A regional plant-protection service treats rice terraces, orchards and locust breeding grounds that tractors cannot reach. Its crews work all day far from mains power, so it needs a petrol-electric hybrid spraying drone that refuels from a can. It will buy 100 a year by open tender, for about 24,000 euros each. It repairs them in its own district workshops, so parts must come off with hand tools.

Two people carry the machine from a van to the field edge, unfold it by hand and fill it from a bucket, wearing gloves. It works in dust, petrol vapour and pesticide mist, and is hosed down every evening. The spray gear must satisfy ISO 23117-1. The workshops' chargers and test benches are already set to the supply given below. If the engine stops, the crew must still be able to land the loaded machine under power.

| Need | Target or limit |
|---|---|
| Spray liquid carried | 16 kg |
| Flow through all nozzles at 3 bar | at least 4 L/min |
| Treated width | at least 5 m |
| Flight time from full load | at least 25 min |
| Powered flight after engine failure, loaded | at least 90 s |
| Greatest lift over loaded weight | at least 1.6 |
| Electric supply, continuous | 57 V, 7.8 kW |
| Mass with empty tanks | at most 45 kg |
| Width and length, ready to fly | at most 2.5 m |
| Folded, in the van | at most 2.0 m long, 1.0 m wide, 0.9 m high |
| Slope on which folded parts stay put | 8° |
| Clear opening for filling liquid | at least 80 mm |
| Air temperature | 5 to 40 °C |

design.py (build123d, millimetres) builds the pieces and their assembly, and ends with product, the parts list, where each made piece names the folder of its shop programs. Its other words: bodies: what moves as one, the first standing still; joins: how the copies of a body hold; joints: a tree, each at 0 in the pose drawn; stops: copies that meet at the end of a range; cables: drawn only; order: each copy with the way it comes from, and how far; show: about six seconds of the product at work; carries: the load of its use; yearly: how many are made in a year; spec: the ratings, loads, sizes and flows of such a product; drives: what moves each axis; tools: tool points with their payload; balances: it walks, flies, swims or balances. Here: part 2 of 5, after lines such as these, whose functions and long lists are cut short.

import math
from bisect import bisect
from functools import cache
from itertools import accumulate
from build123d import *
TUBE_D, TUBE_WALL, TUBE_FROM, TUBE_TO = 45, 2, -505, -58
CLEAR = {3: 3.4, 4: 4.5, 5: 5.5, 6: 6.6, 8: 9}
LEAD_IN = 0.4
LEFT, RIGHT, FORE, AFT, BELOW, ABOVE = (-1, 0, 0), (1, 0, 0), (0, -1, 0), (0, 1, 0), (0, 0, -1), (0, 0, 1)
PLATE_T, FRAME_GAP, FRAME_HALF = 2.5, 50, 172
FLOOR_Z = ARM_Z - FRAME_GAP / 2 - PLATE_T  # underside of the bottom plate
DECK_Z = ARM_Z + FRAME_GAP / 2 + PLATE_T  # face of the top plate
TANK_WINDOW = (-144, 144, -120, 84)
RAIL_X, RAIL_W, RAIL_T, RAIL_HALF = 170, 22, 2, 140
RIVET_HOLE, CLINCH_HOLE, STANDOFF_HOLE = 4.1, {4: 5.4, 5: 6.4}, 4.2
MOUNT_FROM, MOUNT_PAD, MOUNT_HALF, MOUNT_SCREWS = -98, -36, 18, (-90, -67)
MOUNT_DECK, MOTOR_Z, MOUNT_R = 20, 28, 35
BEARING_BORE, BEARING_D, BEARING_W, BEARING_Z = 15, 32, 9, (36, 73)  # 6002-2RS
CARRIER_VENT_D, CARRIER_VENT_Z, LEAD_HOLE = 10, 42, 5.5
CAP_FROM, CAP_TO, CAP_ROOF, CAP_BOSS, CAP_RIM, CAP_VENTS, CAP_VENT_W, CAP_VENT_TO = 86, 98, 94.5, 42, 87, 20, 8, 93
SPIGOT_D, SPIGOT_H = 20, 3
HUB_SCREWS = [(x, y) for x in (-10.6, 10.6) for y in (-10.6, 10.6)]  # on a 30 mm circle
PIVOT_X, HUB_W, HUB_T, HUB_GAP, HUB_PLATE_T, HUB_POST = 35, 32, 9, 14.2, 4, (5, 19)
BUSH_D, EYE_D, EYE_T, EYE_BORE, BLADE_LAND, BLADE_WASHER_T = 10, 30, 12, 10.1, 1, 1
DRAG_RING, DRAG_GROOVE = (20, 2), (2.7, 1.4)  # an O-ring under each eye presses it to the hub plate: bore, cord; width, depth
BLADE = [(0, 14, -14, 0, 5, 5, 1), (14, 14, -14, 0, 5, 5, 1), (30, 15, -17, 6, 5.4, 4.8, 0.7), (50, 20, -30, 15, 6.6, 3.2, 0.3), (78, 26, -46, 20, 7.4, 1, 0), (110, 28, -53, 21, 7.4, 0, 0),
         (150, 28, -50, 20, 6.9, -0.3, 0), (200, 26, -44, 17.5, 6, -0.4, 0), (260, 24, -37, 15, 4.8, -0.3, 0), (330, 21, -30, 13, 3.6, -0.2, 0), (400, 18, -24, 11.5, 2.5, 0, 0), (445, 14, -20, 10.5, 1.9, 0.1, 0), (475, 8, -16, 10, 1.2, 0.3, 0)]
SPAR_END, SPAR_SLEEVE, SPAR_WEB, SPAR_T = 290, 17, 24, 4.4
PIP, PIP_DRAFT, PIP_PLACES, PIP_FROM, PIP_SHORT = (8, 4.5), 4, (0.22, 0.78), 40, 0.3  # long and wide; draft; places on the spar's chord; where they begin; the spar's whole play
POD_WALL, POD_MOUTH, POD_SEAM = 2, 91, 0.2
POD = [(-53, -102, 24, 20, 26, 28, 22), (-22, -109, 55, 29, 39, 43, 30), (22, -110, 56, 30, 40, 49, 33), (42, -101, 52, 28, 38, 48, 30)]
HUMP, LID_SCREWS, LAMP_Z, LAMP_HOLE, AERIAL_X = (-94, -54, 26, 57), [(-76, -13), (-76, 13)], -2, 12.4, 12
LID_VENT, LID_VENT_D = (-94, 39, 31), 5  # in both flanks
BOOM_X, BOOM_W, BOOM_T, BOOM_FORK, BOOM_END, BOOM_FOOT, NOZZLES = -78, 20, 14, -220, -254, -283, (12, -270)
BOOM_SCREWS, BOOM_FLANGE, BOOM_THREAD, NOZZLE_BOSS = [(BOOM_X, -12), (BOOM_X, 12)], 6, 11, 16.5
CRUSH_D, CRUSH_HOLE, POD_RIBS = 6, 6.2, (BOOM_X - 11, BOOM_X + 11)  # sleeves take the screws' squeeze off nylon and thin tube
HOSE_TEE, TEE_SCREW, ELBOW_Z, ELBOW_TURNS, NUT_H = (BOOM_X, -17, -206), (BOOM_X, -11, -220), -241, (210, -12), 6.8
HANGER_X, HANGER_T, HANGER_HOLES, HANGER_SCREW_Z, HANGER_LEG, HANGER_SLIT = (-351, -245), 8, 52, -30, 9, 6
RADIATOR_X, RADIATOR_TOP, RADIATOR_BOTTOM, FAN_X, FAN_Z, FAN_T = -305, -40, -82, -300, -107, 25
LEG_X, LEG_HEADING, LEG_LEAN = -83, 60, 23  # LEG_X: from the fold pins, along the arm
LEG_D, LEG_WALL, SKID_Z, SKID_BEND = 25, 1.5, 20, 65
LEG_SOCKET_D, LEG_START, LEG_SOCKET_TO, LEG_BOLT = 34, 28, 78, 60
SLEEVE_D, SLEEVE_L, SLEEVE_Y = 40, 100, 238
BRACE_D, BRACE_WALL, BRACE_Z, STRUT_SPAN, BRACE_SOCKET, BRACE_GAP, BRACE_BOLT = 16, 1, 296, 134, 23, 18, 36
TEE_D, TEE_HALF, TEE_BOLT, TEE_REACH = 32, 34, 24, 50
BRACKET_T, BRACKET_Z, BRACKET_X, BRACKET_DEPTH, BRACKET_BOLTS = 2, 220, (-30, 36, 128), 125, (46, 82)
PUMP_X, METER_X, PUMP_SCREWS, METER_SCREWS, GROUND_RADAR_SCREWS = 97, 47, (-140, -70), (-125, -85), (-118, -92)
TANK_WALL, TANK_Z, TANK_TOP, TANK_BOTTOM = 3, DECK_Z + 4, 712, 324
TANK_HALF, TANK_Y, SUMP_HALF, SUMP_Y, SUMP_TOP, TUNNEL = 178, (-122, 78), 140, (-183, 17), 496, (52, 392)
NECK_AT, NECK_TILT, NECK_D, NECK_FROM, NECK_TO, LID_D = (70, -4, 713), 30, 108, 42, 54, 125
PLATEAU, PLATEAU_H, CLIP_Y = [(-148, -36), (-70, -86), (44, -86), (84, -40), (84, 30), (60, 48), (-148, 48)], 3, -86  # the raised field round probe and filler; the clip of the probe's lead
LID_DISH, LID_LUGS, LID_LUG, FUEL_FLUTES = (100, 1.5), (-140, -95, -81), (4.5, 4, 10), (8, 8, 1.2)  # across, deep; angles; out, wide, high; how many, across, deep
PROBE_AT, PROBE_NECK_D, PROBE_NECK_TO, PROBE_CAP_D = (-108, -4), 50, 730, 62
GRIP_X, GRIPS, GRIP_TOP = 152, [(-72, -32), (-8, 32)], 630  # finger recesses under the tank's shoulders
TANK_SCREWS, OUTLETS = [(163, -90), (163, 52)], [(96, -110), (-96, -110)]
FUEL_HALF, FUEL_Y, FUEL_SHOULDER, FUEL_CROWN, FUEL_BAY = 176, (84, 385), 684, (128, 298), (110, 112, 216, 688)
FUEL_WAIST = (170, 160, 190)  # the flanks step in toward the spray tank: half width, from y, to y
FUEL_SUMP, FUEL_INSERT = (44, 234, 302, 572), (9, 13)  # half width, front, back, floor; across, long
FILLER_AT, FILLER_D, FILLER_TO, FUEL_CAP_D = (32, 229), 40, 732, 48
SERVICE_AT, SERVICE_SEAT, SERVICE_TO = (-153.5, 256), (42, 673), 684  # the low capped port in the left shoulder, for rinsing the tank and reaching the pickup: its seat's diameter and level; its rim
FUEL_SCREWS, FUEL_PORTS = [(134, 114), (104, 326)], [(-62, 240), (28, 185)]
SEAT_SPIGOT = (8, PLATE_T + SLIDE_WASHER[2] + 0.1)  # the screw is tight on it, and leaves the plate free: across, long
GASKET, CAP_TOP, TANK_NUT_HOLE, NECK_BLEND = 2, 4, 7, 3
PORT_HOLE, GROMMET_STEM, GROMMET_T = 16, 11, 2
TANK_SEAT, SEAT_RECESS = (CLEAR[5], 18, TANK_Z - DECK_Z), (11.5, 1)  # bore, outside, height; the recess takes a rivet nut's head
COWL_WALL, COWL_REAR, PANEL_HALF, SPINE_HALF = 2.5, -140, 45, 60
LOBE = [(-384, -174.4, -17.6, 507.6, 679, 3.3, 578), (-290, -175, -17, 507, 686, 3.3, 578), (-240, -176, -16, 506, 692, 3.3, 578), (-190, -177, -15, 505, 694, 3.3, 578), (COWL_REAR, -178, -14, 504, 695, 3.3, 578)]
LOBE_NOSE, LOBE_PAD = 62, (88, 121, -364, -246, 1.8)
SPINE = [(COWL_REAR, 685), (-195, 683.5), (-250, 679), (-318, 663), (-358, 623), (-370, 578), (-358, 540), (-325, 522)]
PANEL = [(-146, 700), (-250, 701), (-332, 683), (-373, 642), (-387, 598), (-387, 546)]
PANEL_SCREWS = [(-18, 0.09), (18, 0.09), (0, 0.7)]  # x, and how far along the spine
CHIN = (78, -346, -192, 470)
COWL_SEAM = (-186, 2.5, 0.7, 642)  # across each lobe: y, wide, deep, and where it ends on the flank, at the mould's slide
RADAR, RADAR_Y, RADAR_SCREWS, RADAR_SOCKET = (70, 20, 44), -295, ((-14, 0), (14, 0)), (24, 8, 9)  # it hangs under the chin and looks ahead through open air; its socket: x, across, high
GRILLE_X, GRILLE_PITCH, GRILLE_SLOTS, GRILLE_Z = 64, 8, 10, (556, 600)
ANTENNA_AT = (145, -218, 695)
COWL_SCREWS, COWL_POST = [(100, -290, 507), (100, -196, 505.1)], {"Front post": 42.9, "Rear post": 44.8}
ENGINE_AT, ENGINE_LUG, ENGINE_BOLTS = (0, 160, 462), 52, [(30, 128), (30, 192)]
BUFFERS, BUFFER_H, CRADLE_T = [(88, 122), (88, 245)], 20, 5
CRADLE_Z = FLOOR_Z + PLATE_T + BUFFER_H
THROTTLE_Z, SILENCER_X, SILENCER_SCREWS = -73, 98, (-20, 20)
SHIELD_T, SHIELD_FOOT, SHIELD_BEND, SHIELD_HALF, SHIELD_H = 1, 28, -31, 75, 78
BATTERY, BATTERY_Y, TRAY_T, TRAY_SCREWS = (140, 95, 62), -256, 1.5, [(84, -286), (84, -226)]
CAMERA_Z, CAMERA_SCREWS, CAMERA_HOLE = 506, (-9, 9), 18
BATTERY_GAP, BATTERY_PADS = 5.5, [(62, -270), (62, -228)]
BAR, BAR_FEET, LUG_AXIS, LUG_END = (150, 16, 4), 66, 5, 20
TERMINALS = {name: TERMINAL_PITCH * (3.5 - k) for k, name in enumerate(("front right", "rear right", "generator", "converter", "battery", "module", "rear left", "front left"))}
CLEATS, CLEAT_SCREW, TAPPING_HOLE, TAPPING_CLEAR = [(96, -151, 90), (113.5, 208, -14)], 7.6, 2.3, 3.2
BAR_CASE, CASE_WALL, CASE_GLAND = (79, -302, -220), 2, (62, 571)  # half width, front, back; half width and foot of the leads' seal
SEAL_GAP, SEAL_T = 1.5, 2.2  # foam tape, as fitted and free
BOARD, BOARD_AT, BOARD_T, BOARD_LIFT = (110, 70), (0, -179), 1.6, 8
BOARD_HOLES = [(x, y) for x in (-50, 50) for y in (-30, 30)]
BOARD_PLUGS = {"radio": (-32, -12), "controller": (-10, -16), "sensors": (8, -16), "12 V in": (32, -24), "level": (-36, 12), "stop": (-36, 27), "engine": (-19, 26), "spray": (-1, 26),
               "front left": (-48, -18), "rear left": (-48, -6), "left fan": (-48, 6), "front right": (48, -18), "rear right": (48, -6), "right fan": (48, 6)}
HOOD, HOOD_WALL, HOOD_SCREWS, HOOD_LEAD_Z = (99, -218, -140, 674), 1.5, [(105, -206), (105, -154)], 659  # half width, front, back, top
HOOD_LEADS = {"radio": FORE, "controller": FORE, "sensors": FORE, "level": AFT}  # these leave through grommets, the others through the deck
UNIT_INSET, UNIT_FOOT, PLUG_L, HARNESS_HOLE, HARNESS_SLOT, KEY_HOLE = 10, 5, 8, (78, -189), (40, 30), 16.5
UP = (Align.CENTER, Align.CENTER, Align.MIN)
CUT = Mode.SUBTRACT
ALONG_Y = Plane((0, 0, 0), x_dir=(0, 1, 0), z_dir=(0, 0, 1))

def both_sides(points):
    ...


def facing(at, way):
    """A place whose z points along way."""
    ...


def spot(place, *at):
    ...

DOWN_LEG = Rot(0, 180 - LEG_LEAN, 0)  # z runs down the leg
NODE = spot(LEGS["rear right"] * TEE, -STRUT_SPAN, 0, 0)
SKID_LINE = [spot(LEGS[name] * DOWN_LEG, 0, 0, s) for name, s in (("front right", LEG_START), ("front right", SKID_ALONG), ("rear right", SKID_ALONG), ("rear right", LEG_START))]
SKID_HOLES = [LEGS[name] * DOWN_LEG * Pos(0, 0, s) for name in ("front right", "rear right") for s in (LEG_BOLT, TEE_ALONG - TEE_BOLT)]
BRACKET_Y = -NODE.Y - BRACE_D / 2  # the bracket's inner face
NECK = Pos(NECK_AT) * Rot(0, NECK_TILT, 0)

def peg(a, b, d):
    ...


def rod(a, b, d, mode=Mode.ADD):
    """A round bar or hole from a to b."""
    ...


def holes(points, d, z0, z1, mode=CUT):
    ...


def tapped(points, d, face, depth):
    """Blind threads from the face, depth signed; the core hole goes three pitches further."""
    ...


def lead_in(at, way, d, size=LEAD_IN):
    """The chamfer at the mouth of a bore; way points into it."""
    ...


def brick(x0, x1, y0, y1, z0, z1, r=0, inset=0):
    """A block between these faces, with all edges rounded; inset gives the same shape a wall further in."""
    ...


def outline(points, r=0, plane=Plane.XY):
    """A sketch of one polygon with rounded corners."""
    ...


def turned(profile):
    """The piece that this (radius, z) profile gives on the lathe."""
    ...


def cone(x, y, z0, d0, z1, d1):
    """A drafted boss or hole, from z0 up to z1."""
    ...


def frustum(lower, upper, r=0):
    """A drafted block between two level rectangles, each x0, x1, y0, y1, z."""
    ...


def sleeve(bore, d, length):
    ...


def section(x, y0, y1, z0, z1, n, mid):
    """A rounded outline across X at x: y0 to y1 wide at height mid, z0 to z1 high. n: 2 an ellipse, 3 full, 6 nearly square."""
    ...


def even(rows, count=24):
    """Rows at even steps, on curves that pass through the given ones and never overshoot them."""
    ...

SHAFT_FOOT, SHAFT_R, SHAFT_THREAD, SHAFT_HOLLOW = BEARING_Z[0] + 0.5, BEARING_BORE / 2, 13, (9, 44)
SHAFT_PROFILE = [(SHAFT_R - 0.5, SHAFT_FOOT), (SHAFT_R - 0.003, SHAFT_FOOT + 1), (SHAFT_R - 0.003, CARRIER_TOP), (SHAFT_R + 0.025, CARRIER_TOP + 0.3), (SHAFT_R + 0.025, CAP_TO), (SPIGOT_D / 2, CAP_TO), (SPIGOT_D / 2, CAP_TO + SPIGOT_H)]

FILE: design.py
@cache
def make_rotor_shaft():
    with BuildPart() as shaft:
        add(turned([(0, SHAFT_FOOT), *SHAFT_PROFILE, (0, CAP_TO + SPIGOT_H)]))
        tapped([(0, 0)], 6, SHAFT_FOOT, SHAFT_THREAD)
        holes([(0, 0)], SHAFT_HOLLOW[0], CAP_TO + SPIGOT_H - SHAFT_HOLLOW[1], CAP_TO + SPIGOT_H)
    return shaft.part


# Plain turned rings: bore, outside, length
BEARING_SPACER = (BEARING_BORE + 0.25, 20, BEARING_Z[1] - BEARING_Z[0] - BEARING_W)
SHAFT_WASHER = (CLEAR[6], 20, 2)
BLADE_BUSH = (6.1, BUSH_D, HUB_GAP)
ENGINE_SPACER = (CLEAR[6], 14, CRADLE_Z - ENGINE_AT[2] - ENGINE_LUG)
BOOM_SLEEVE = (4.2, CRUSH_D, MOUNT_PAD - POD[0][0] + BOOM_FLANGE)
TUBE_SLEEVE = (4.2, CRUSH_D, BRACE_D)


@cache
def make_bearing_spacer():
    return sleeve(*BEARING_SPACER)


@cache
def make_shaft_washer():
    return sleeve(*SHAFT_WASHER)


@cache
def make_blade_bush():
    return sleeve(*BLADE_BUSH)


@cache
def make_engine_spacer():
    return sleeve(*ENGINE_SPACER)


@cache
def make_boom_sleeve():
    return sleeve(*BOOM_SLEEVE)


@cache
def make_tube_sleeve():
    return sleeve(*TUBE_SLEEVE)


# ================================================================ propeller
@cache
def make_hub():
    with BuildPart() as hub:
        with BuildSketch():
            SlotCenterToCenter(2 * PIVOT_X, HUB_W)
        extrude(amount=HUB_T)
        with Locations(both_sides([(sum(HUB_POST) / 2, 0, HUB_T)])):  # the posts also stop the blades
            Box(HUB_POST[1] - HUB_POST[0], HUB_W, HUB_GAP, align=UP)
        holes([(0, 0)], SPIGOT_D + 0.1, 0, SPIGOT_H + 0.5)
        lead_in((0, 0, 0), (0, 0, 1), SPIGOT_D + 0.1)
        holes(HUB_SCREWS, CLEAR[4], 0, HUB_T + HUB_GAP)
        holes(both_sides([(PIVOT_X, 0)]), 6, 0, HUB_T)
        with Locations(both_sides([(PIVOT_X, 0, HUB_T - DRAG_GROOVE[1])])):
            add(sleeve(DRAG_RING[0], DRAG_RING[0] + 2 * DRAG_GROOVE[0], DRAG_GROOVE[1]), mode=CUT)
    return hub.part


@cache
def make_hub_plate():
    with BuildPart() as plate:
        with BuildSketch():
            SlotCenterToCenter(2 * PIVOT_X, HUB_W)
            Circle(6, mode=CUT)
        extrude(amount=HUB_PLATE_T)
        holes(HUB_SCREWS, CLEAR[4], 0, HUB_PLATE_T)
        holes(both_sides([(PIVOT_X, 0)]), CLEAR[6], 0, HUB_PLATE_T)
    return plate.part


def blade_point(row, s, way, hand):
    """A point of a section, s of the chord behind the leading edge; way is 1 on top and -1 below. full blends the aerofoil into the shank's oval."""
    x, lead, trail, pitch, above, below, full = row
    y, swell = lead + (trail - lead) * s, full * 2 * math.sqrt(s * (1 - s)) + (1 - full) * 3.08 * math.sqrt(s) * (1 - s) ** 1.5
    return Vector(x, hand * y, y * math.tan(math.radians(pitch)) + way * (BLADE_LAND / 2 + (above if way > 0 else below) * swell))


def spar_point(row, u, way, hand):
    """The same for the spar, which lies on the camber line in the thick part of the chord."""
    first, last = 0.04 + 0.08 * row[6], 0.66 + 0.22 * row[6]
    top, bottom = (blade_point(row, first + (last - first) * u, side, hand) for side in (1, -1))
    return (top + bottom) / 2 + (0, 0, way * (BLADE_LAND / 2 + 0.29 * (top - bottom).Z * math.sqrt(u * (1 - u))))


CHORD = [(1 - math.cos(k * math.pi / 12)) / 2 for k in range(13)]
BLADE_ROWS = even(BLADE, 40)
SPAR_ROWS = [row for row in BLADE_ROWS if row[0] < SPAR_END]


def blade_section(point, row, hand):
    """An aerofoil with a narrow land at both edges."""
    upper, lower = ([point(row, s, way, hand) for s in CHORD] for way in (1, -1))
    steps = list(range(len(CHORD)))
    return Wire([Edge.make_spline(upper, parameters=steps), Edge.make_line(upper[-1], lower[-1]), Edge.make_spline(lower[::-1], parameters=steps), Edge.make_line(lower[0], upper[0])])


@cache
def blade_loft(hand):
    return Solid.make_loft([blade_section(blade_point, row, hand) for row in BLADE_ROWS])


def blade_body(hand):
    r, h, land = EYE_D / 2, EYE_T / 2, BLADE_LAND
    with BuildPart() as body:
        add(blade_loft(hand))
        add(turned([(0, -h), (r - 0.3, -h), (r, -land), (r, land), (r - 0.3, h), (0, h)]))
    return body.part


@cache
def spar_strip(hand):
    side = [(SPAR_WEB / 2, BLADE_LAND), (SPAR_WEB / 2 - 0.1, SPAR_T / 2), (SPAR_SLEEVE / 2, SPAR_T / 2), (SPAR_SLEEVE / 2 - 0.2, EYE_T / 2), (0, EYE_T / 2)]
    with BuildPart() as body:
        add(Solid.make_loft([blade_section(spar_point, row, hand) for row in SPAR_ROWS]))
        add(turned([(r, -z) for r, z in reversed(side)] + side))
    return body.part


@cache
def spar_pips(hand):
    """Two on every second section, lozenges that part the melt, drafted from the camber line; here they still stand out of the blade's underside."""
    long, wide = PIP
    with BuildPart() as pip:
        with BuildSketch():
            Polygon((long / 2, 0), (0, wide / 2), (-long / 2, 0), (0, -wide / 2), align=None)
        extrude(amount=8, both=True, taper=PIP_DRAFT)
    lowered = Pos(0, 0, -PIP_SHORT) * blade_loft(hand)
    return [Pos(spar_point(row, u, 0, hand)) * pip.part & lowered for row in SPAR_ROWS[-2::-2] if row[0] > PIP_FROM for u in PIP_PLACES]


@cache
def spar_body(hand):
    with BuildPart() as body:
        add([spar_strip(hand), *(pip & blade_loft(hand) for pip in spar_pips(hand))])
    return body.part


def other_hand(part):
    with BuildPart() as piece:
        add(part)
        mirror(about=Plane.XZ, mode=Mode.REPLACE)
    return piece.part


@cache
def make_spar_ccw():
    with BuildPart() as piece:
        add(spar_body(1))
        holes([(0, 0)], EYE_BORE, -EYE_T, EYE_T)
    return piece.part


@cache
def make_spar_cw():
    return other_hand(make_spar_ccw())


@cache
def make_blade_ccw():
    with BuildPart() as piece:
        add(blade_body(1))
        add(spar_strip(1), mode=CUT)
        add(spar_pips(1), mode=CUT)
    return piece.part


@cache
def make_blade_cw():
    return other_hand(make_blade_ccw())


# ================================================================ pod and boom
def pod_body(rows, wall=0):
    """The pod between these sections; wall gives its inside, open at the seam."""
    sections = []
    for row in rows:
        z, tail, nose, at_tail, clamp, motor, at_nose = row
        lean = wall * (1.2 if row is POD[0] else 1)
        side = [(tail + lean, at_tail - wall / 2), (tail + 9 + wall / 2, clamp - lean), (-55, clamp - lean), (-28, motor - lean), (min(nose - 14, 22), motor - lean), (nose - lean, at_nose - wall / 2)]
        height = z + wall * (row is POD[0]) - wall * (row is POD[-1]) + POD_SEAM * (row is rows[0] is POD[2])
        sections.append(outline(side + [(x, -y) for x, y in reversed(side)], 6 - wall, Plane.XY.offset(height)).face().outer_wire())
    return Solid.make_loft(sections, ruled=True)


NOSE_LEAN = math.degrees(math.atan2(POD[2][2] - POD[1][2], POD[2][0] - POD[1][0]))
LAMP = Pos(POD[1][2] + (LAMP_Z - POD[1][0]) * math.tan(math.radians(NOSE_LEAN)), 0, LAMP_Z) * Rot(0, 90 + NOSE_LEAN, 0)


def tube_way():
    r = TUBE_D / 2 + 0.5
    with BuildSketch(Plane.YZ.offset(-120)) as notch:
        Circle(r)
        Polygon((-r, 0), (r, 0), (r + 0.5, POD[2][0] + 1), (-r - 0.5, POD[2][0] + 1), align=None)
    return Solid.extrude(notch.sketch.face(), (22, 0, 0))


def pod_shell_moulding():
    floor = POD[0][0]
    with BuildPart() as shell:
        add(pod_body(POD[:3]))
        add([pod_body(POD[:3], POD_WALL), tube_way()], mode=CUT)
        add([cone(x, y, floor + 1, 11, MOUNT_PAD, 10.2) for x, y in BOOM_SCREWS])
        add([frustum((x - 1, x + 1, -MOUNT_HALF, MOUNT_HALF, floor + 1), (x - 0.7, x + 0.7, 1 - MOUNT_HALF, MOUNT_HALF - 1, MOUNT_PAD)) for x in POD_RIBS])  # they take a knock on the boom to the mount
        add([cone(x, y, floor, CRUSH_HOLE, MOUNT_PAD, CRUSH_HOLE + 0.4) for x, y in BOOM_SCREWS], mode=CUT)
        holes([(AERIAL_X, 0)], CLEAR[6], floor, floor + 5)
        with Locations([(x, 0, floor) for x in range(-52, -8, 8)]):  # air inlet and drain
            Box(3, 30, 6, mode=CUT)
    return shell.part


@cache
def make_pod_shell():
    with BuildPart() as shell:
        add(pod_shell_moulding())
        rod(spot(LAMP, 0, 0, 1), spot(LAMP, 0, 0, -5), LAMP_HOLE, CUT)
    return shell.part


def pod_hump(wall=0):
    x0, x1, half, top = HUMP
    hump = frustum((x0 + wall, x1 - wall, wall - half, half - wall, 36), (x0 + 1.5 + wall, x1 - 1.5 - wall, 1.5 + wall - half, half - 1.5 - wall, top - wall), 5 - wall)
    return hump.chamfer(3 - wall * 0.6, None, hump.faces().sort_by(Axis.Z)[-1].edges())


def pod_lid_skin():
    """The lid's outside, with the screw wells and the ribbed top."""
    x0, _, _, top = HUMP
    with BuildPart() as skin:
        add([pod_body(POD[2:]), pod_hump()])
        add([cone(x, y, MOTOR_Z + POD_WALL, 7.6, top, 8.6) for x, y in LID_SCREWS], mode=CUT)
        with Locations([(x0 + 8 + 6 * k, 0, top) for k in range(5)]):
            Box(2, 12, 1.4, mode=CUT)
    return skin.part


def pod_lid_moulding():
    with BuildPart() as room:
        add([pod_body(POD[2:], POD_WALL), pod_hump(POD_WALL)])
        add([cone(x, y, MOTOR_Z, 11, HUMP[3], 12.1) for x, y in LID_SCREWS], mode=CUT)
    with BuildPart() as lid:
        add(pod_lid_skin())
        add(room.part, mode=CUT)
        rod((-120, 0, 0), (-98, 0, 0), TUBE_D + 3, CUT)
        holes([(0, 0)], POD_MOUTH, 30, 50)
        holes(LID_SCREWS, CLEAR[4], MOTOR_Z, MOTOR_Z + POD_WALL)
    return lid.part


@cache
def make_pod_lid():
    x, y, z = LID_VENT
    with BuildPart() as lid:
        add(pod_lid_moulding())
        for side in (1, -1):
            rod((x, side * (y + 1), z), (x, side * (y - 4), z), LID_VENT_D, CUT)
    return lid.part


def boom_body():
    """Drafted both ways from its middle plane."""
    top, half, (outer, inner), (x, y, z) = POD[0][0], BOOM_W / 2, NOZZLES, TEE_SCREW
    shape = [(BOOM_X - half, top - 2), (BOOM_X - half, BOOM_FORK + 10), (inner, BOOM_END + 9), (inner, BOOM_END - 11), (BOOM_X, BOOM_FORK - 12), (outer, BOOM_END - 11), (outer, BOOM_END + 9),
             (BOOM_X + half, BOOM_FORK + 9), (BOOM_X + half, top - 2)]
    with BuildPart() as body:
        with BuildSketch(Plane.XZ):
            add(outline(shape))
            fillet([v for v in vertices() if abs(v.X - BOOM_X) < 15 and v.Y < top - 5], 14)
        extrude(amount=BOOM_T / 2, both=True, taper=6)
        holes([(end, 0) for end in NOZZLES], NOZZLE_BOSS, BOOM_FOOT, ELBOW_Z, Mode.ADD)
        flange = [(13, 0), (7, 19), (-7, 19), (-13, 0), (-7, -19), (7, -19)]
        extrude(outline([(BOOM_X + u, v) for u, v in flange], 4, Plane.XY.offset(top)), BOOM_FLANGE, dir=(0, 0, -1))
        for side in (1, -1):  # the hose tee goes on either side
            add(Solid.make_cone(4, 3.7, -y - 5, Plane((x, -5 * side, z), z_dir=(0, -side, 0))))
            rod((x, y * side, z), (x, -2 * side, z), 2.3, CUT)
    return body.part


def boom_cores():
    """What the upper slide and the lower one leave hollow: stem, screw holes, ribbed branches and nozzle bores."""
    top, (outer, inner), web, low = POD[0][0], NOZZLES, -139, BOOM_FOOT - 1
    stem = lambda z, half, thick: (BOOM_X - half, BOOM_X + half, -thick, thick, z)

    def cell(x0, x1, z0, z1):
        ends = [[(x0 - 0.8, -4.7, low), (x1 + 0.8, -4.7, low), (x1 + 0.8, 4.7, low), (x0 - 0.8, 4.7, low)], [(x0, -3.8, z0), (x1, -3.8, z1), (x1, 3.8, z1), (x0, 3.8, z0)]]
        return Solid.make_loft([Wire.make_polygon(corners) for corners in ends], ruled=True)

    upper = [frustum(stem(web + 1.5, 6.3, 3.5), stem(top + 1, 7.3, 4.5)), *(cone(x, y, top - BOOM_FLANGE, CRUSH_HOLE, top + 1, CRUSH_HOLE + 0.2) for x, y in BOOM_SCREWS)]
    lower = [frustum(stem(low, 7.9, 5.1), stem(web - 1.5, 6.3, 3.5)), *(cone(x, 0, low, 9.3, ELBOW_Z, 8.3) for x in NOZZLES)]
    for start, end, rise, cells in ((BOOM_X - BOOM_W / 2, inner, 10, 4), (BOOM_X + BOOM_W / 2, outer, 9, 2)):
        roof = lambda x: BOOM_FORK + rise - 3.4 + (BOOM_END + 9 - BOOM_FORK - rise) * (x - start) / (end - start)
        first, last = sorted((start + math.copysign(0.5, start - end), end + math.copysign(6.5, start - end)))
        for k in range(cells):
            x0, x1 = (first + (last - first) * (k + share) / cells + inset for share, inset in ((0, 1.7), (1, -1.7)))
            lower.append(cell(x0, x1, roof(x0), roof(x1)))
        way = math.copysign(1, end - start)  # under the blend into the stem
        (x0, z0), (x1, z1) = sorted([(start - 4 * way, roof(start) + 8.5), (start + 6 * way, roof(start + 6 * way))])
        lower.append(cell(x0, x1, z0, z1))
    return upper, lower


@cache
def make_boom():
    with BuildPart() as boom:
        add(boom_body())
        for core in sum(boom_cores(), []):
            add(core, mode=CUT)
    return boom.part


@cache
def make_radiator_hanger():
    """Lies flat: x across the arm, y up."""
    with BuildPart() as hanger:
        with BuildSketch():
            Circle(TUBE_D / 2 + 3.5)
            with Locations((0, RADIATOR_TOP)):
                Rectangle(2 * HANGER_LEG, 20, align=(Align.CENTER, Align.MIN))
                Rectangle(2 * HANGER_HOLES + 14, 5, align=(Align.CENTER, Align.MIN))
            fillet([v for v in vertices() if abs(abs(v.X) - HANGER_LEG) < 0.01], 1.5)
            Circle((TUBE_D + 0.1) / 2, mode=CUT)
            Rectangle(HANGER_SLIT, 50, align=(Align.CENTER, Align.MAX), mode=CUT)
        extrude(amount=HANGER_T)
        rod((0, HANGER_SCREW_Z, HANGER_T / 2), (HANGER_LEG, HANGER_SCREW_Z, HANGER_T / 2), CLEAR[3], CUT)
        rod((0, HANGER_SCREW_Z, HANGER_T / 2), (-HANGER_LEG, HANGER_SCREW_Z, HANGER_T / 2), 3, CUT)
        for x in (HANGER_HOLES, -HANGER_HOLES):
            rod((x, RADIATOR_TOP, HANGER_T / 2), (x, RADIATOR_TOP + 5, HANGER_T / 2), CLEAR[4], CUT)
    return hanger.part


# ================================================================ landing gear
LEG_BORE, LEG_THREAD, SLEEVE_BORE = LEG_D + 0.2, 15, LEG_D - 0.6
MITRE = Rot(0, LEG_LEAN, 0)  # in the socket's own frame, z runs down the leg; this turns z square to the frame


@cache
def make_leg_socket():
    with BuildPart() as socket:
        holes([(0, 0)], LEG_SOCKET_D, -10, LEG_SOCKET_TO, Mode.ADD)
        chamfer(socket.edges().sort_by(Axis.Z)[-1], 1.5)
        holes([(0, 0)], LEG_BORE, LEG_START, LEG_SOCKET_TO)
        lead_in((0, 0, LEG_SOCKET_TO), (0, 0, -1), LEG_BORE)
        split(bisect_by=Plane(MITRE), keep=Keep.TOP)
        with Locations(MITRE):
            tapped([(0, 0)], 8, 0, LEG_THREAD)
        rod((0, -20, LEG_BOLT), (0, 20, LEG_BOLT), CLEAR[5], CUT)
    return socket.part


@cache
def make_skid():
    with BuildPart() as skid:
        with BuildLine() as path:
            FilletPolyline(SKID_LINE, radius=SKID_BEND)
        with BuildSketch(Plane(SKID_LINE[0], z_dir=SKID_LINE[1] - SKID_LINE[0])):
            Circle(LEG_D / 2)
            Circle(LEG_D / 2 - LEG_WALL, mode=CUT)
        sweep(path=path.wire())
        for place, d in zip(SKID_HOLES, (CLEAR[5], CLEAR[4]) * 2):
            rod(spot(place, 0, -20, 0), spot(place, 0, 20, 0), d, CUT)
    return skid.part


@cache
def make_skid_sleeve():
    return sleeve(SLEEVE_BORE, SLEEVE_D, SLEEVE_L)


@cache
def make_leg_tee():
    bolt = spot(DOWN_LEG, 0, 0, -TEE_BOLT)
    with BuildPart() as tee:
        rod(spot(DOWN_LEG, 0, 0, -TEE_HALF), spot(DOWN_LEG, 0, 0, TEE_HALF), TEE_D)
        rod((0, 0, 0), (-TEE_REACH, 0, 0), BRACE_SOCKET)
        rod(bolt - (0, TEE_D / 2 + 1, 0), bolt + (0, TEE_D / 2 + 1, 0), 10)
        holes([(-BRACE_BOLT, 0)], 10, -BRACE_SOCKET / 2 - 0.5, BRACE_SOCKET / 2 + 0.5, Mode.ADD)
        rod(spot(DOWN_LEG, 0, 0, -50), spot(DOWN_LEG, 0, 0, 50), LEG_D + 0.3, CUT)
        rod((-BRACE_GAP, 0, 0), (-TEE_REACH, 0, 0), BRACE_D + 0.3, CUT)
        lead_in((-TEE_REACH, 0, 0), (1, 0, 0), BRACE_D + 0.3, 0.8)
        rod(bolt - (0, 20, 0), bolt + (0, 20, 0), CLEAR[4], CUT)
        holes([(-BRACE_BOLT, 0)], CLEAR[4], -20, 20)
    return tee.part


def node_ways(hand):
    return [Vector(-hand, 0, 0), Vector(0, -1, 0), Vector(hand * math.cos(math.radians(LEG_HEADING)), math.sin(math.radians(LEG_HEADING)), 0)]


def brace_node(hand):
    """Half of a corner of the brace frame: cross tube, side tube and strut are bolted between two of them."""
    with BuildPart() as node:
        Sphere(BRACE_SOCKET / 2 + 1.5)
        for way in node_ways(hand):
            rod((0, 0, 0), way * TEE_REACH, BRACE_SOCKET)
            rod(way * BRACE_BOLT, way * BRACE_BOLT + (0, 0, BRACE_SOCKET / 2 + 0.5), 10)
        for way in node_ways(hand):
            rod(way * BRACE_GAP, way * TEE_REACH, BRACE_D, CUT)
            rod(way * BRACE_BOLT, way * BRACE_BOLT + (0, 0, 20), CLEAR[4], CUT)
        split(bisect_by=Plane.XY.offset(0.3), keep=Keep.TOP)
    return node.part


@cache
def make_right_node():
    return brace_node(1)


@cache
def make_left_node():
    return brace_node(-1)


SPANS = {"strut": STRUT_SPAN, "side": 2 * NODE.Y, "cross": 2 * NODE.X}


def brace_holes(kind):
    """(x, direction, diameter); the pump bracket hangs from the level holes of the front cross tube."""
    return [(s * (SPANS[kind] / 2 - BRACE_BOLT), (0, 0, 1), CLEAR[4]) for s in (1, -1)] + [(x, (0, 1, 0), CRUSH_HOLE) for x in BRACKET_BOLTS if kind == "cross"]


def brace(kind):
    half = SPANS[kind] / 2 - BRACE_GAP - 0.5
    with BuildPart() as tube:
        rod((-half, 0, 0), (half, 0, 0), BRACE_D)
        rod((-half, 0, 0), (half, 0, 0), BRACE_D - 2 * BRACE_WALL, CUT)
        for x, way, d in brace_holes(kind):
            rod(Vector(x, 0, 0) - Vector(way) * 10, Vector(x, 0, 0) + Vector(way) * 10, d, CUT)
    return tube.part


@cache
def make_strut():
    return brace("strut")


@cache
def make_side_tube():
    return brace("side")


@cache
def make_cross_tube():
    return brace("cross")

def bracket_cheek():
    """The upright of the pump bracket with its lattice guard, in x and height over the floor's underside."""
    x0, x1, x2 = BRACKET_X
    high = BRACE_Z - BRACKET_Z + 8
    with BuildSketch() as cheek:
        add(outline([(x0, 8), (x1, 8), (x1, 2 * BRACKET_T), (x2, 2 * BRACKET_T), (x2, 58), (BRACKET_BOLTS[1] + 9, 58), (BRACKET_BOLTS[1] + 9, high), (x1, high), (x1 - 14, 58), (x0, 58)]))
        fillet([v for v in cheek.vertices() if v.X == x0], 14)
        fillet([v for v in cheek.vertices() if v.Y == high], 5)
        for window in ([(-25, 13), (-15, 13), (-15, 53), (-25, 53)], [(-11, 18), (12, 53), (-11, 53)], [(-9, 13), (16, 13), (16, 51)], [(20, 13), (38, 13), (38, 53), (20, 53)]):
            add(outline(window, 4 if len(window) == 4 else 2), mode=CUT)
        with Locations([(x, BRACE_Z - BRACKET_Z) for x in BRACKET_BOLTS]):
            Circle(CLEAR[4] / 2, mode=CUT)
    return cheek.sketch


BRACKET_HOLES = [(PUMP_X, y) for y in PUMP_SCREWS] + [(METER_X, y) for y in METER_SCREWS] + [(PUMP_X - 27, y) for y in GROUND_RADAR_SCREWS]


def bend(x0, x1, y, z, t, quadrant):
    """A right-angled bend along x about (y, z), with an inner radius of one thickness."""
    sy, sz = quadrant
    ring = Solid.make_cylinder(2 * t, x1 - x0, Plane((x0, y, z), z_dir=(1, 0, 0))).cut(Solid.make_cylinder(t, x1 - x0, Plane((x0, y, z), z_dir=(1, 0, 0))))
    return ring & brick(x0, x1, *sorted((y, y + sy * 2 * t)), *sorted((z, z + sz * 2 * t)))


@cache
def make_pump_bracket():
    """Stands on z = 0, in the product's x and y."""
    t, (_, x1, x2) = BRACKET_T, BRACKET_X
    with BuildPart() as bracket:
        extrude(Plane.XZ.offset(-BRACKET_Y) * bracket_cheek(), t, dir=(0, -1, 0))
        add(bend(x1, x2, BRACKET_Y + t, 2 * t, t, (-1, -1)))
        add(brick(x1, x2, BRACKET_Y + t, BRACKET_Y + BRACKET_DEPTH, 0, t))
        fillet(bracket.edges().filter_by(Axis.Z).group_by(Axis.Y)[-1], 6)
        holes(BRACKET_HOLES, CLEAR[4], 0, t)
    return bracket.part


# ================================================================ tanks
def blended(body, wall):
    """Blends the mound into the top. Inside, the melt runs round each hollow edge in an arc and gathers in the corners."""
    def sharp(solid, hollow):
        for edge in solid.edges():
            faces = [face for face in solid.faces() if edge in face.edges()]
            if len(faces) == 2:
                a, b = (face.normal_at(edge @ 0.5) for face in faces)
                if a.dot(b) < 0.85 and solid.is_inside(edge @ 0.5 + (a - b).normalized() * 0.3) == hollow:
                    yield edge

    solid = body.solid()
    if mound := [e for e in sharp(solid, True) if e.center().Z > TANK_TOP - 20]:
        solid = solid.fillet(NECK_BLEND + wall, mound)
    for hollow, r in ((True, wall), (False, 1.2)):
        if wall and (edges := list(sharp(solid, hollow))):
            solid = solid.fillet(r, edges)
    return solid


@cache
def spray_tank_body(wall=0):
    """The spray tank's outside, or with wall its inside."""
    (y0, y1), (s0, s1) = TANK_Y, SUMP_Y
    with BuildPart() as body:
        with BuildPart(mode=Mode.PRIVATE) as head:
            add(brick(-TANK_HALF, TANK_HALF, y0, y1, TANK_Z, TANK_TOP - PLATEAU_H, inset=wall))
            fillet([e for e in head.edges() if e.center().Z > TANK_Z + wall + 1], 28 - wall)
            fillet(head.edges().group_by(Axis.Z)[0], 8 - wall)
        with BuildPart(mode=Mode.PRIVATE) as sump:  # two sumps with a tunnel between them, reaching forward under the cowl
            half, high = TUNNEL[0] + wall, TUNNEL[1] + wall
            x, z0, z1 = SUMP_HALF - wall, TANK_BOTTOM + wall, TANK_Z + 30
            extrude(outline([(-x, z0), (-half, z0), (-half, high), (half, high), (half, z0), (x, z0), (x, z1), (-x, z1)], plane=Plane.XZ.offset(wall - s1)), s1 - s0 - 2 * wall, dir=(0, -1, 0))
            add(brick(-200, 200, s0 - 1, TANK_WINDOW[2] + 5 + wall, SUMP_TOP - wall, z1), mode=CUT)
            hollow = lambda e: (abs(e.center().Z - high) < 0.01 and abs(abs(e.center().X) - half) < 0.01) or (abs(e.center().Z - SUMP_TOP + wall) < 0.01 and abs(e.center().Y - TANK_WINDOW[2] - 5 - wall) < 0.01)
            fillet([e for e in sump.edges() if hollow(e)], 22 + wall)
            sharp = [e for e in sump.edges() if e.center().Z < z1 - 1 and len(faces := [f for f in sump.faces() if any(e.is_same(g) for g in f.edges())]) == 2 and faces[0].normal_at(e @ 0.5).dot(faces[1].normal_at(e @ 0.5)) < 0.5]
            fillet(sharp, 24 - wall)
        add([head.part, sump.part])
        extrude(outline(PLATEAU, 14, Plane.XY.offset(TANK_TOP - PLATEAU_H - wall)), PLATEAU_H, dir=ABOVE, taper=68)
        add([brick(*sorted((side * GRIP_X, side * 200)), *grip, 590, GRIP_TOP, 7, -wall) for side in (1, -1) for grip in GRIPS], mode=CUT)
        with Locations(NECK):  # the mound under the lid
            add(turned([(0, -48), (68 - wall, -48), (NECK_D / 2 - 0.5 - wall, 35), (NECK_D / 2 - 0.5 - wall, NECK_FROM - wall), (0, NECK_FROM - wall)]))
    return blended(body.part, wall)


NECK_BORE, PROBE_BORE, FILLER_BORE = NECK_D - 12, PROBE_NECK_D - 12, FILLER_D - 8


@cache
def make_spray_tank():
    with BuildPart() as tank:
        add(spray_tank_body())
        add(spray_tank_body(TANK_WALL), mode=CUT)
        with Locations(NECK):
            holes([(0, 0)], NECK_BORE, NECK_FROM - 5, NECK_FROM)
        holes([PROBE_AT], PROBE_BORE, TANK_TOP - 5, TANK_TOP)
        holes(both_sides(TANK_SCREWS), TANK_NUT_HOLE, TANK_Z, TANK_Z + 5)
        holes(OUTLETS, PORT_HOLE, TANK_BOTTOM, TANK_BOTTOM + 5)
        add(tank_ticks(), mode=CUT)
    return tank.part


def tank_ticks():
    """The litre marks on the right side."""
    return [brick(TANK_HALF - 0.5, TANK_HALF + 1, y - long, y + long, z, z + 2) for z in range(640, 684, 8) for y, long in ((-22, 9), (-58, 6), (14, 6))]


@cache
def fuel_tank_body(wall=0):
    (y0, y1), (crown, tail), (bay, b0, b1, roof) = FUEL_Y, FUEL_CROWN, FUEL_BAY
    with BuildPart() as body:
        with BuildSketch(Plane.XY.offset(TANK_Z + wall)):
            waist, start, end = FUEL_WAIST
            side = [(waist, -200), (waist, start), (FUEL_HALF, end), (FUEL_HALF, y1)]
            add(outline(side + [(-x, y) for x, y in reversed(side)], 100))
            if wall:
                offset(amount=-wall)
        extrude(amount=FUEL_SHOULDER - TANK_Z - 2 * wall)
        fillet(body.edges().group_by(Axis.Z)[-1], 55 - wall)
        fillet(body.edges().group_by(Axis.Z)[0], 10 - wall)
        split(bisect_by=Plane.XZ.offset(-y0 - wall), keep=Keep.BOTTOM)
        fillet(body.faces().sort_by(Axis.Y)[0].edges(), 7 - wall)
        add(brick(-crown, crown, y0 + 2, tail, 640, TANK_TOP, 26, wall))
        add(brick(-bay, bay, b0, b1, 560, roof, 14, -wall), mode=CUT)  # room for the engine unit
        half, front, back, floor = FUEL_SUMP
        add(brick(-half, half, front, back, floor, TANK_Z + 30, 12, wall))  # keeps the pickup covered in a bank
    with BuildPart() as tank:
        add(blended(body.part, wall))
        seat, z = SERVICE_SEAT
        room = peg((*SERVICE_AT, z - wall), (*SERVICE_AT, TANK_TOP), FUEL_CAP_D + 2 + 2 * wall)  # for the service cap
        add(room.fillet(wall, [room.edges().sort_by(Axis.Z)[0]]) if wall else room, mode=CUT)
        holes([SERVICE_AT], seat - 2 * wall, TANK_Z + 20, z - wall, Mode.ADD)
        for x, y in both_sides(FUEL_SCREWS):  # the wall runs unbroken over each insert
            boss = peg((x, y, TANK_Z - 1), (x, y, TANK_Z + FUEL_INSERT[1] + wall), FUEL_INSERT[0] + 2 * wall)
            add(boss.fillet(wall, [boss.edges().sort_by(Axis.Z)[-1]]) if wall else boss, mode=CUT)
    return tank.part


@cache
def make_fuel_tank():
    with BuildPart() as tank:
        add(fuel_tank_body())
        add(fuel_tank_body(TANK_WALL), mode=CUT)
        holes([FILLER_AT], FILLER_BORE, TANK_TOP - 5, TANK_TOP)
        holes([SERVICE_AT], FILLER_BORE, SERVICE_SEAT[1] - 5, SERVICE_SEAT[1])
        holes(FUEL_PORTS, PORT_HOLE, TANK_TOP - 5, TANK_TOP)
    return tank.part


@cache
def make_tank_seat():
    (bore, d, high), (recess, deep) = TANK_SEAT, SEAT_RECESS
    with BuildPart() as seat:
        add(sleeve(bore, d, high))
        holes([(0, 0)], recess, high - deep, high)
    return seat.part


@cache
def make_fuel_seat():
    across, long = SEAT_SPIGOT
    with BuildPart() as seat:
        add([make_tank_seat(), Pos(0, 0, -long) * sleeve(TANK_SEAT[0], across, long)])
    return seat.part


# Threaded necks, spin-welded into the tanks' openings: thread, pitch, length, opening
NECKS = {"Tank neck": (NECK_D, 4, NECK_TO - NECK_FROM, NECK_BORE), "Probe neck": (PROBE_NECK_D, 2, PROBE_NECK_TO - TANK_TOP, PROBE_BORE), "Fuel neck": (FILLER_D, 4, FILLER_TO - TANK_TOP, FILLER_BORE),
         "Service neck": (FILLER_D, 2, SERVICE_TO - SERVICE_SEAT[1], FILLER_BORE)}
NECK_LIP, NECK_MOUTH = 2, 1


def neck_profile(thread, _, length, opening):
    spigot = opening / 2 - 0.05
    return [(spigot - LEAD_IN, -TANK_WALL), (spigot, LEAD_IN - TANK_WALL), (spigot, 0), (thread / 2, 0), (thread / 2, length)]


def neck(name):
    *_, length, opening = NECKS[name]
    return turned([*neck_profile(*NECKS[name]), (opening / 2 - NECK_LIP + NECK_MOUTH, length), (opening / 2 - NECK_LIP, length - NECK_MOUTH), (opening / 2 - NECK_LIP, -TANK_WALL)])


@cache
def make_tank_neck():
    return neck("Tank neck")


@cache
def make_probe_neck():
    return neck("Probe neck")


@cache
def make_fuel_neck():
    return neck("Fuel neck")


@cache
def make_service_neck():
    return neck("Service neck")


# Screw caps: thread, pitch, outside, depth of the skirt and of the thread below the neck's rim, edge radius, hole in the top. The fillers open in under three turns.
CAPS = {"Tank lid": (NECK_D, 4, LID_D, 18, 11, 5, 0), "Probe cap": (PROBE_NECK_D, 2, PROBE_CAP_D, 15, 14, 2, PORT_HOLE), "Fuel cap": (FILLER_D, 4, FUEL_CAP_D, 16, 11, 2, 0),
        "Service cap": (FILLER_D, 2, FUEL_CAP_D, 10, 9, 2, 0)}
SKIRT_PLAY = 1  # below its thread the skirt clears neck and mound


def screw_cap(thread, pitch, d, skirt, threaded, edge, hole):
    """z = 0 is the neck's rim."""
    top = GASKET + CAP_TOP
    with BuildPart() as cap:
        holes([(0, 0)], d, -skirt, top, Mode.ADD)
        fillet(cap.edges().sort_by(Axis.Z)[-1], edge)
        holes([(0, 0)], thread, -skirt, GASKET)
        holes([(0, 0)], thread + SKIRT_PLAY, -skirt, -threaded)
        if hole:
            holes([(0, 0)], hole, 0, top)
    return cap.part


@cache
def make_tank_lid():
    (out, wide, high), skirt, top = LID_LUG, CAPS["Tank lid"][3], GASKET + CAP_TOP
    with BuildPart() as lid:
        add(screw_cap(*CAPS["Tank lid"]))
        with BuildSketch(Plane.XY.offset(-skirt)):
            Circle(LID_D / 2)
            with Locations([Rot(0, 0, turn) for turn in LID_LUGS]):
                Rectangle(LID_D / 2 + out + 1, wide, align=(Align.MIN, Align.CENTER))
            fillet([v for v in vertices() if abs(math.hypot(v.X, v.Y) - LID_D / 2) < 0.01 and v.Y < -1], 3.1)
            Circle(LID_D / 2 + out, mode=Mode.INTERSECT)
            Circle(LID_D / 2 - 2, mode=CUT)
        extrude(amount=high)
        holes([(0, 0)], LID_DISH[0], top - LID_DISH[1], top)
    return lid.part


@cache
def make_probe_cap():
    return screw_cap(*CAPS["Probe cap"])


@cache
def make_service_cap():
    return screw_cap(*CAPS["Service cap"])


FLUTES = [tuple(spot(Rot(0, 0, 360 * k / FUEL_FLUTES[0]), (FUEL_CAP_D + FUEL_FLUTES[1]) / 2 - FUEL_FLUTES[2], 0, 0))[:2] for k in range(FUEL_FLUTES[0])]
FLUTE_FOOT = -8


@cache
def make_fuel_cap():
    with BuildPart() as cap:
        add(screw_cap(*CAPS["Fuel cap"]))
        holes(FLUTES, FUEL_FLUTES[1], FLUTE_FOOT, GASKET + CAP_TOP)
    return cap.part


# ================================================================ cowl
@cache
def lobe(wall=0):
    """The right lobe of the cowl, with a domed nose; wall gives its inside, or if negative a skin outside it."""
    rows = [(y + wall * (k == 0) + abs(wall) * (k == len(LOBE) - 1), a + wall, b - wall, z0 + wall, z1 - wall, n, mid) for k, (y, a, b, z0, z1, n, mid) in enumerate(LOBE)]
    y, a, b, z0, z1, n, mid = rows[0]
    x, depth = (a + b) / 2, LOBE_NOSE - wall
    dome = [(y + depth * (1 - math.sqrt(1 - f * f)), x + (a - x) * f, x + (b - x) * f, mid + (z0 - mid) * f, mid + (z1 - mid) * f, n, mid) for f in (0.12, 0.2, 0.3, 0.4, 0.5, 0.6, 0.7, 0.8, 0.87, 0.93, 0.97, 0.99)]
    return Solid.make_loft([ALONG_Y * section(*row) for row in even(dome + rows[1:])])


def side_line(curve):
    return Edge.make_spline([Vector(0, y, z) for y, z in curve])


def band(curve, closing, half, wall=0):
    """A strip over the middle of the cowl: the side profile drawn through curve, moved in by wall."""
    line = side_line(curve)
    points = [line @ (k / 16) + Vector(1, 0, 0).cross(line % (k / 16)) * wall for k in range(17)]
    points[0] = Vector(0, curve[0][0], points[0].Z)
    corners = [points[-1], *(Vector(0, y, z) for y, z in closing), points[0]]
    face = Face(Wire([Edge.make_spline(points), *(Edge.make_line(p, q) for p, q in zip(corners, corners[1:]))]))
    return Solid.extrude(Pos(-half, 0, 0) * face, (2 * half, 0, 0))


def spine(wall=0):
    rear = COWL_REAR + abs(wall)
    return band([(rear, SPINE[0][1]), *SPINE[1:]], [(rear, SPINE[-1][1] + wall)], SPINE_HALF - wall, wall)


def chin(wall=0):
    half, nose, tail, bottom = CHIN
    ends = [outline([(-w, z), (w, z), (w, 560 + wall), (-w, 560 + wall)], 18 - wall, Plane.XZ.offset(-y)).face().outer_wire() for y, w, z in ((nose + wall, half - 2 - wall, bottom + 2 + wall), (tail + 4 + wall, half + 1 - wall, bottom - 1 + wall))]
    body = Solid.make_loft(ends, ruled=True)
    return body.fillet(14 - wall, body.faces().sort_by(Axis.Y)[0].edges())


# On the chin's underside, z pointing out
CHIN_FALL = 3 / (CHIN[2] + 4 - CHIN[1])
RADAR_SEAT = Pos(0, RADAR_Y, CHIN[3] + 2 - CHIN_FALL * (RADAR_Y - CHIN[1])) * Rot(180 - math.degrees(math.atan(CHIN_FALL)), 0, 0)
# On the spine's outside, z pointing out
PANEL_SEATS = [facing(side_line(SPINE) @ share + (x, 0, 0), (side_line(SPINE) % share).cross(Vector(1, 0, 0))) for x, share in PANEL_SCREWS]


def cowl_outside():
    """The right half, before it is hollowed."""
    (ax, ay, az), (x0, x1, y0, y1, high), (z0, z1) = ANTENNA_AT, LOBE_PAD, GRILLE_Z
    pad = lobe(-high) & Solid.extrude(outline([(x0, y0), (x1, y0), (x1, y1), (x0, y1)], 8, Plane.XY.offset(620)).face(), (0, 0, 100))
    tower = Pos(ax, ay, az) * (turned([(0, -40), (16, -40), (14, 0), (11.6, 0), (11, -30), (6.6, -30), (6, 0), (0, 0)]))
    y, wide, deep, foot = COWL_SEAM
    seam = brick(PANEL_HALF + 1, 200, y - wide / 2, y + wide / 2, foot, 720) - lobe(deep)
    with BuildPart() as body:
        add([lobe(), pad, tower, spine(), chin()])
        add(seam, mode=CUT)
        add([*(brick(GRILLE_X + k * GRILLE_PITCH - 2.2, GRILLE_X + k * GRILLE_PITCH + 2.2, -390, -350, z0, z1) for k in range(GRILLE_SLOTS)), brick(-34, 34, -390, -350, z0, z1),
             peg((ax, ay, az - 20), (ax, ay, az), 7),  # seat of an M6 insert
             brick(-200, 0, -400, 0, 400, 800)], mode=CUT)
    return body.part


def cowl_room():
    """What the core takes out of it: the hollow, the notch for arm root and leg, and the way round the tank."""
    notch = Solid.extrude(outline([(-100, 617), (-278, 615), (-278, 546), (-232, 545), (-232, 480), (-100, 480)], 10, Plane.YZ.offset(126)).face(), (80, 0, 0))
    tail = Solid.extrude(outline([(-90, CHIN[2]), (90, CHIN[2]), (92, -100), (-92, -100)], plane=Plane.XY.offset(460)).face(), (0, 0, 80))
    return [lobe(COWL_WALL), spine(COWL_WALL), chin(COWL_WALL), tail, notch]


# Drilled after moulding: place, way in, diameter
COWL_HOLES = [*((Vector(at), Vector(0, 0, 1), CLEAR[5]) for at in both_sides(COWL_SCREWS)), *((seat.position, spot(seat, 0, 0, -1) - seat.position, 3.2) for seat in PANEL_SEATS),
              *((spot(RADAR_SEAT, x, 0, 0), spot(RADAR_SEAT, 0, 0, -1) - RADAR_SEAT.position, d) for x, d in (*((x, CLEAR[4]) for x, _ in RADAR_SCREWS), (RADAR_SOCKET[0], RADAR_SOCKET[1] + 0.5))),
              (Vector(0, CHIN[1], CAMERA_Z), Vector(AFT), CAMERA_HOLE)]


@cache
def make_cowl():
    with BuildPart() as cowl:
        add(cowl_outside())
        add(cowl_room(), mode=CUT)
        mirror(about=Plane.YZ)
        add([peg(at - way * 2, at + way * 5, d) for at, way, d in COWL_HOLES], mode=CUT)
    return cowl.part


@cache
def make_centre_panel():
    closing = lambda wall: [(-350, PANEL[-1][1] + wall), (PANEL[0][0] - wall, 660)]
    with BuildPart() as panel:
        for wall, mode in ((0, Mode.ADD), (2, CUT)):
            curve = [(PANEL[0][0] - wall, PANEL[0][1]), *PANEL[1:-1], (PANEL[-1][0], PANEL[-1][1] + wall)]
            body = band(curve, closing(wall), PANEL_HALF - wall, wall)
            add(body.fillet(8 - wall, body.edges().filter_by(GeomType.BSPLINE)), mode=mode)
        add([lobe(-0.4), lobe(-0.4).mirror(Plane.YZ), spine(-0.4)], mode=CUT)
        for seat in PANEL_SEATS:
            rod(spot(seat, 0, 0, -1), spot(seat, 0, 0, side_line(PANEL).distance_to((0, seat.position.Y, seat.position.Z)) - 0.9), 8)
            rod(spot(seat, 0, 0, -1), spot(seat, 0, 0, 12), TAPPING_HOLE, CUT)
        add(spine(), mode=CUT)
        with BuildSketch(Plane.XZ.offset(378)):
            with Locations((0, sum(GRILLE_Z) / 2)):
                with GridLocations(GRILLE_PITCH, 1, 9, 1):
                    Rectangle(4.5, GRILLE_Z[1] - GRILLE_Z[0] + 2)
                RectangleRounded(74, GRILLE_Z[1] - GRILLE_Z[0] + 2, 14, mode=Mode.INTERSECT)
        extrude(amount=15, mode=CUT)
    return panel.part


# ================================================================ engine cradle, heat shield, battery tray, bus bars, board
@cache
def make_engine_cradle():
    (bx, front), (_, rear) = BUFFERS
    side = [(bx + 13, front - 13), (bx + 13, front + 13), (46, front + 26), (46, rear - 50), (bx + 13, rear - 12), (bx + 13, rear + 13), (bx - 14, rear + 13), (30, rear - 36)]
    with BuildPart() as cradle:
        extrude(outline(side + [(-x, y) for x, y in reversed(side)], 8), CRADLE_T, dir=(0, 0, 1))
        with BuildSketch():
            with Locations((0, ENGINE_AT[1])):
                RectangleRounded(56, 44, 10)
        extrude(amount=CRADLE_T, mode=CUT)
        holes(both_sides(BUFFERS + ENGINE_BOLTS), CLEAR[6], 0, CRADLE_T)
    return cradle.part


def shield_wall():
    """The heat shield's upright, in x and height over its foot's underside."""
    side = [(SHIELD_FOOT, 2 * SHIELD_T), (SHIELD_FOOT, 6), (SHIELD_HALF, 6), (SHIELD_HALF, SHIELD_H)]
    with BuildSketch() as wall:
        add(outline(side + [(-x, z) for x, z in reversed(side)]))
        fillet([v for v in vertices() if abs(v.X) == SHIELD_HALF], 10)
    return wall.sketch


@cache
def make_heat_shield():
    """Clamped between two gaskets under a silencer's flange, it keeps that one's glow off air filter, fuel hose and generator."""
    with BuildPart() as shield:
        add(brick(-SHIELD_FOOT, SHIELD_FOOT, SHIELD_BEND, 20, 0, SHIELD_T))
        add(bend(-SHIELD_FOOT, SHIELD_FOOT, SHIELD_BEND, 2 * SHIELD_T, SHIELD_T, (-1, -1)))
        extrude(Plane.XZ.offset(SHIELD_T - SHIELD_BEND) * shield_wall(), SHIELD_T, dir=(0, -1, 0))
        holes([(x, 0) for x in SILENCER_SCREWS], CLEAR[5], 0, SHIELD_T)
        holes([(0, 0)], EXHAUST_PORT + 1, 0, SHIELD_T)
    return shield.part


TRAY_X, TRAY_Y, TRAY_H, TRAY_FLANGE, TRAY_TAB = BATTERY[0] / 2 + 0.3, BATTERY[1] / 2 + BATTERY_GAP, BATTERY[2] + TRAY_T + BATTERY_GAP, 93, (22, 34)
TRAY_SIDE = TRAY_Y - 8


@cache
def make_battery_tray():
    """Stands on z = 0: a hat section with a tab at each end; the front tab carries the camera."""
    t, (tab, tab_h) = TRAY_T, TRAY_TAB
    with BuildPart() as tray:
        with BuildSketch(Plane.XZ):
            side = [(TRAY_X + t, 0), (TRAY_X + t, TRAY_H - t), (TRAY_FLANGE, TRAY_H - t), (TRAY_FLANGE, TRAY_H), (TRAY_X, TRAY_H), (TRAY_X, t)]
            add(outline(side + [(-x, z) for x, z in reversed(side)]))
            for (x, z), r in zip((side[0], side[1], side[4], side[5]), (2 * t, t, 2 * t, t)):
                fillet([v for v in vertices() if abs(abs(v.X) - x) < 0.01 and abs(v.Y - z) < 0.01], r)
        extrude(amount=TRAY_SIDE, both=True)
        for s in (1, -1):
            add(brick(-tab, tab, *sorted((s * TRAY_SIDE, s * (TRAY_Y - t))), 0, t))
            add(bend(-tab, tab, s * (TRAY_Y - t), 2 * t, t, (s, -1)))
            add(brick(-tab, tab, *sorted((s * TRAY_Y, s * (TRAY_Y + t))), 2 * t, tab_h))
        holes([(x, y - BATTERY_Y) for x, y in both_sides(TRAY_SCREWS)], CLEAR[4], TRAY_H - t, TRAY_H)
        for x in CAMERA_SCREWS:
            rod((x, -TRAY_Y, CAMERA_Z - FLOOR_Z + TRAY_H), (x, -TRAY_Y - t, CAMERA_Z - FLOOR_Z + TRAY_H), CLEAR[3], CUT)
    return tray.part


@cache
def make_bus_bar():
    with BuildPart() as bar:
        with BuildSketch():
            RectangleRounded(*BAR[:2], 3)
        extrude(amount=BAR[2])
        holes(both_sides([(BAR_FEET, 0)]), CLEAR[5], 0, BAR[2])
        holes([(x, 0) for x in TERMINALS.values()], CLINCH_HOLE[5], 0, BAR[2])
    return bar.part


def fence(half, front, back, wall, z0, z1):
    """A wall round a rounded rectangle."""
    with BuildPart() as ring:
        with BuildSketch(Plane.XY.offset(z0)), Locations((0, (front + back) / 2)):
            RectangleRounded(2 * half, back - front, 5)
            RectangleRounded(2 * (half - wall), back - front - 2 * wall, 5 - wall, mode=CUT)
        extrude(amount=z1 - z0)
    return ring.part


CASE_TOP = DECK_Z - PLATE_T - SEAL_GAP


def case_gland(grow=0):
    return brick(-CASE_GLAND[0], CASE_GLAND[0], BAR_CASE[2] - CASE_WALL - grow, BAR_CASE[2] + grow, CASE_GLAND[1], CASE_TOP)


@cache
def make_bar_case():
    """With the two frame plates and the hatch it shuts the bus bars in."""
    with BuildPart() as case:
        add(fence(*BAR_CASE, CASE_WALL, FLOOR_Z + PLATE_T, CASE_TOP))
        add(case_gland(1), mode=CUT)
    return case.part


def hood_grommets():
    """On the hood's outside, z pointing out."""
    return [facing((BOARD_AT[0] + BOARD_PLUGS[name][0], HOOD[1 if way is FORE else 2], HOOD_LEAD_Z), way) for name, way in HOOD_LEADS.items()]


@cache
def make_board_hood():
    """Covers the main board and both harness slots."""
    half, front, back, top = HOOD
    with BuildPart() as hood:
        add(brick(-half, half, front, back, DECK_Z - 10, top, 5))
        for x, y in both_sides(HOOD_SCREWS):
            add(brick(*sorted((math.copysign(half - 1, x), x + math.copysign(5, x))), y - 5, y + 5, DECK_Z, DECK_Z + UNIT_FOOT))
        add(brick(-half, half, front, back, DECK_Z - 10, top, 5, HOOD_WALL), mode=CUT)
        add(brick(-half - 0.5, half + 0.5, front - 1, back + 1, DECK_Z - 11, DECK_Z + SEAL_GAP), mode=CUT)
        holes(both_sides(HOOD_SCREWS), CLEAR[4], DECK_Z, DECK_Z + UNIT_FOOT)
        for at in hood_grommets():
            rod(spot(at, 0, 0, 1), spot(at, 0, 0, -3), LEAD_HOLE, CUT)
    return hood.part


@cache
def make_main_board():
    with BuildPart() as board:
        Box(*BOARD, BOARD_T, align=UP)
        holes(BOARD_HOLES, 3.2, 0, BOARD_T)
    return board.part


# ================================================================ standard parts
HEADS = {"ISO4762": {3: (5.5, 3, 2.5), 4: (7, 4, 3), 5: (8.5, 5, 4), 6: (10, 6, 5), 8: (13, 8, 6)}, "ISO7380": {3: (5.7, 1.65, 2), 4: (7.6, 2.2, 2.5), 5: (9.5, 2.75, 3), 6: (10.5, 3.3, 4)}}  # across, high, key
NUTS = {4: (7, 3.2, 5), 5: (8, 4.7, 6.2), 8: (13, 6.8, 9.2)}


@cache
def make_screw(standard, d, length):
    across, high, key = HEADS[standard][d]
    crown = [(across / 2, high - 0.1 * d), (across / 2 - 0.1 * d, high)] if standard == "ISO4762" else [(across / 2, 0.15 * high), (0.4 * across, 0.6 * high), (0.62 * key, high)]
    with BuildPart() as screw:
        add(turned([(0, -length), (0.38 * d, -length), (d / 2, 0.12 * d - length), (d / 2, 0), (across / 2, 0), *crown, (0, high)]))
        with BuildSketch(Plane.XY.offset(high)):
            RegularPolygon(key / 2, 6, major_radius=False)
        extrude(amount=-0.55 * high, mode=CUT)
    return screw.part


@cache
def make_tapping_screw(length):
    with BuildPart() as screw:
        add(turned([(0, -length), (0.3, -length), (1.45, 2.3 - length), (1.45, 0), (2.75, 0), (2.75, 1.4), (1.8, 2.4), (0, 2.4)]))
        add([brick(-1.4, 1.4, -0.35, 0.35, 1.1, 2.4), brick(-0.35, 0.35, -1.4, 1.4, 1.1, 2.4)], mode=CUT)
    return screw.part


@cache
def make_plain_nut(d, flats, high, collar=0):
    with BuildPart() as nut:
        with BuildSketch():
            RegularPolygon(flats / 2, 6, major_radius=False)
        extrude(amount=high)
        if collar:
            Cylinder(0.46 * flats, collar, align=UP)
        holes([(0, 0)], d, 0, high + collar)
    return nut.part


def make_lock_nut(d):
    return make_plain_nut(d, *NUTS[d])


@cache
def make_ring(bore, d, z0, z1):
    """Washers, gaskets, inserts, standoffs and bearing rings."""
    return turned([(bore / 2, z0), (d / 2, z0), (d / 2, z1), (bore / 2, z1)])


@cache
def make_clinch_nut(d, across):
    shank = CLINCH_HOLE[d] / 2
    return turned([(d / 2, -0.9), (shank, -0.9), (shank, 0), (across / 2, 0), (across / 2, 2), (d / 2, 2)])


@cache
def make_rivet():
    """As set through a plate and a flange."""
    grip = PLATE_T + RAIL_T
    return turned([(0, -grip - 4), (2.2, -grip - 4), (2.9, -grip - 1.6), (2.7, -grip), (2, -grip), (2, 0), (4.2, 0), (4.2, 0.6), (2.7, 1.4), (1.2, 1.7), (0, 1.7)])
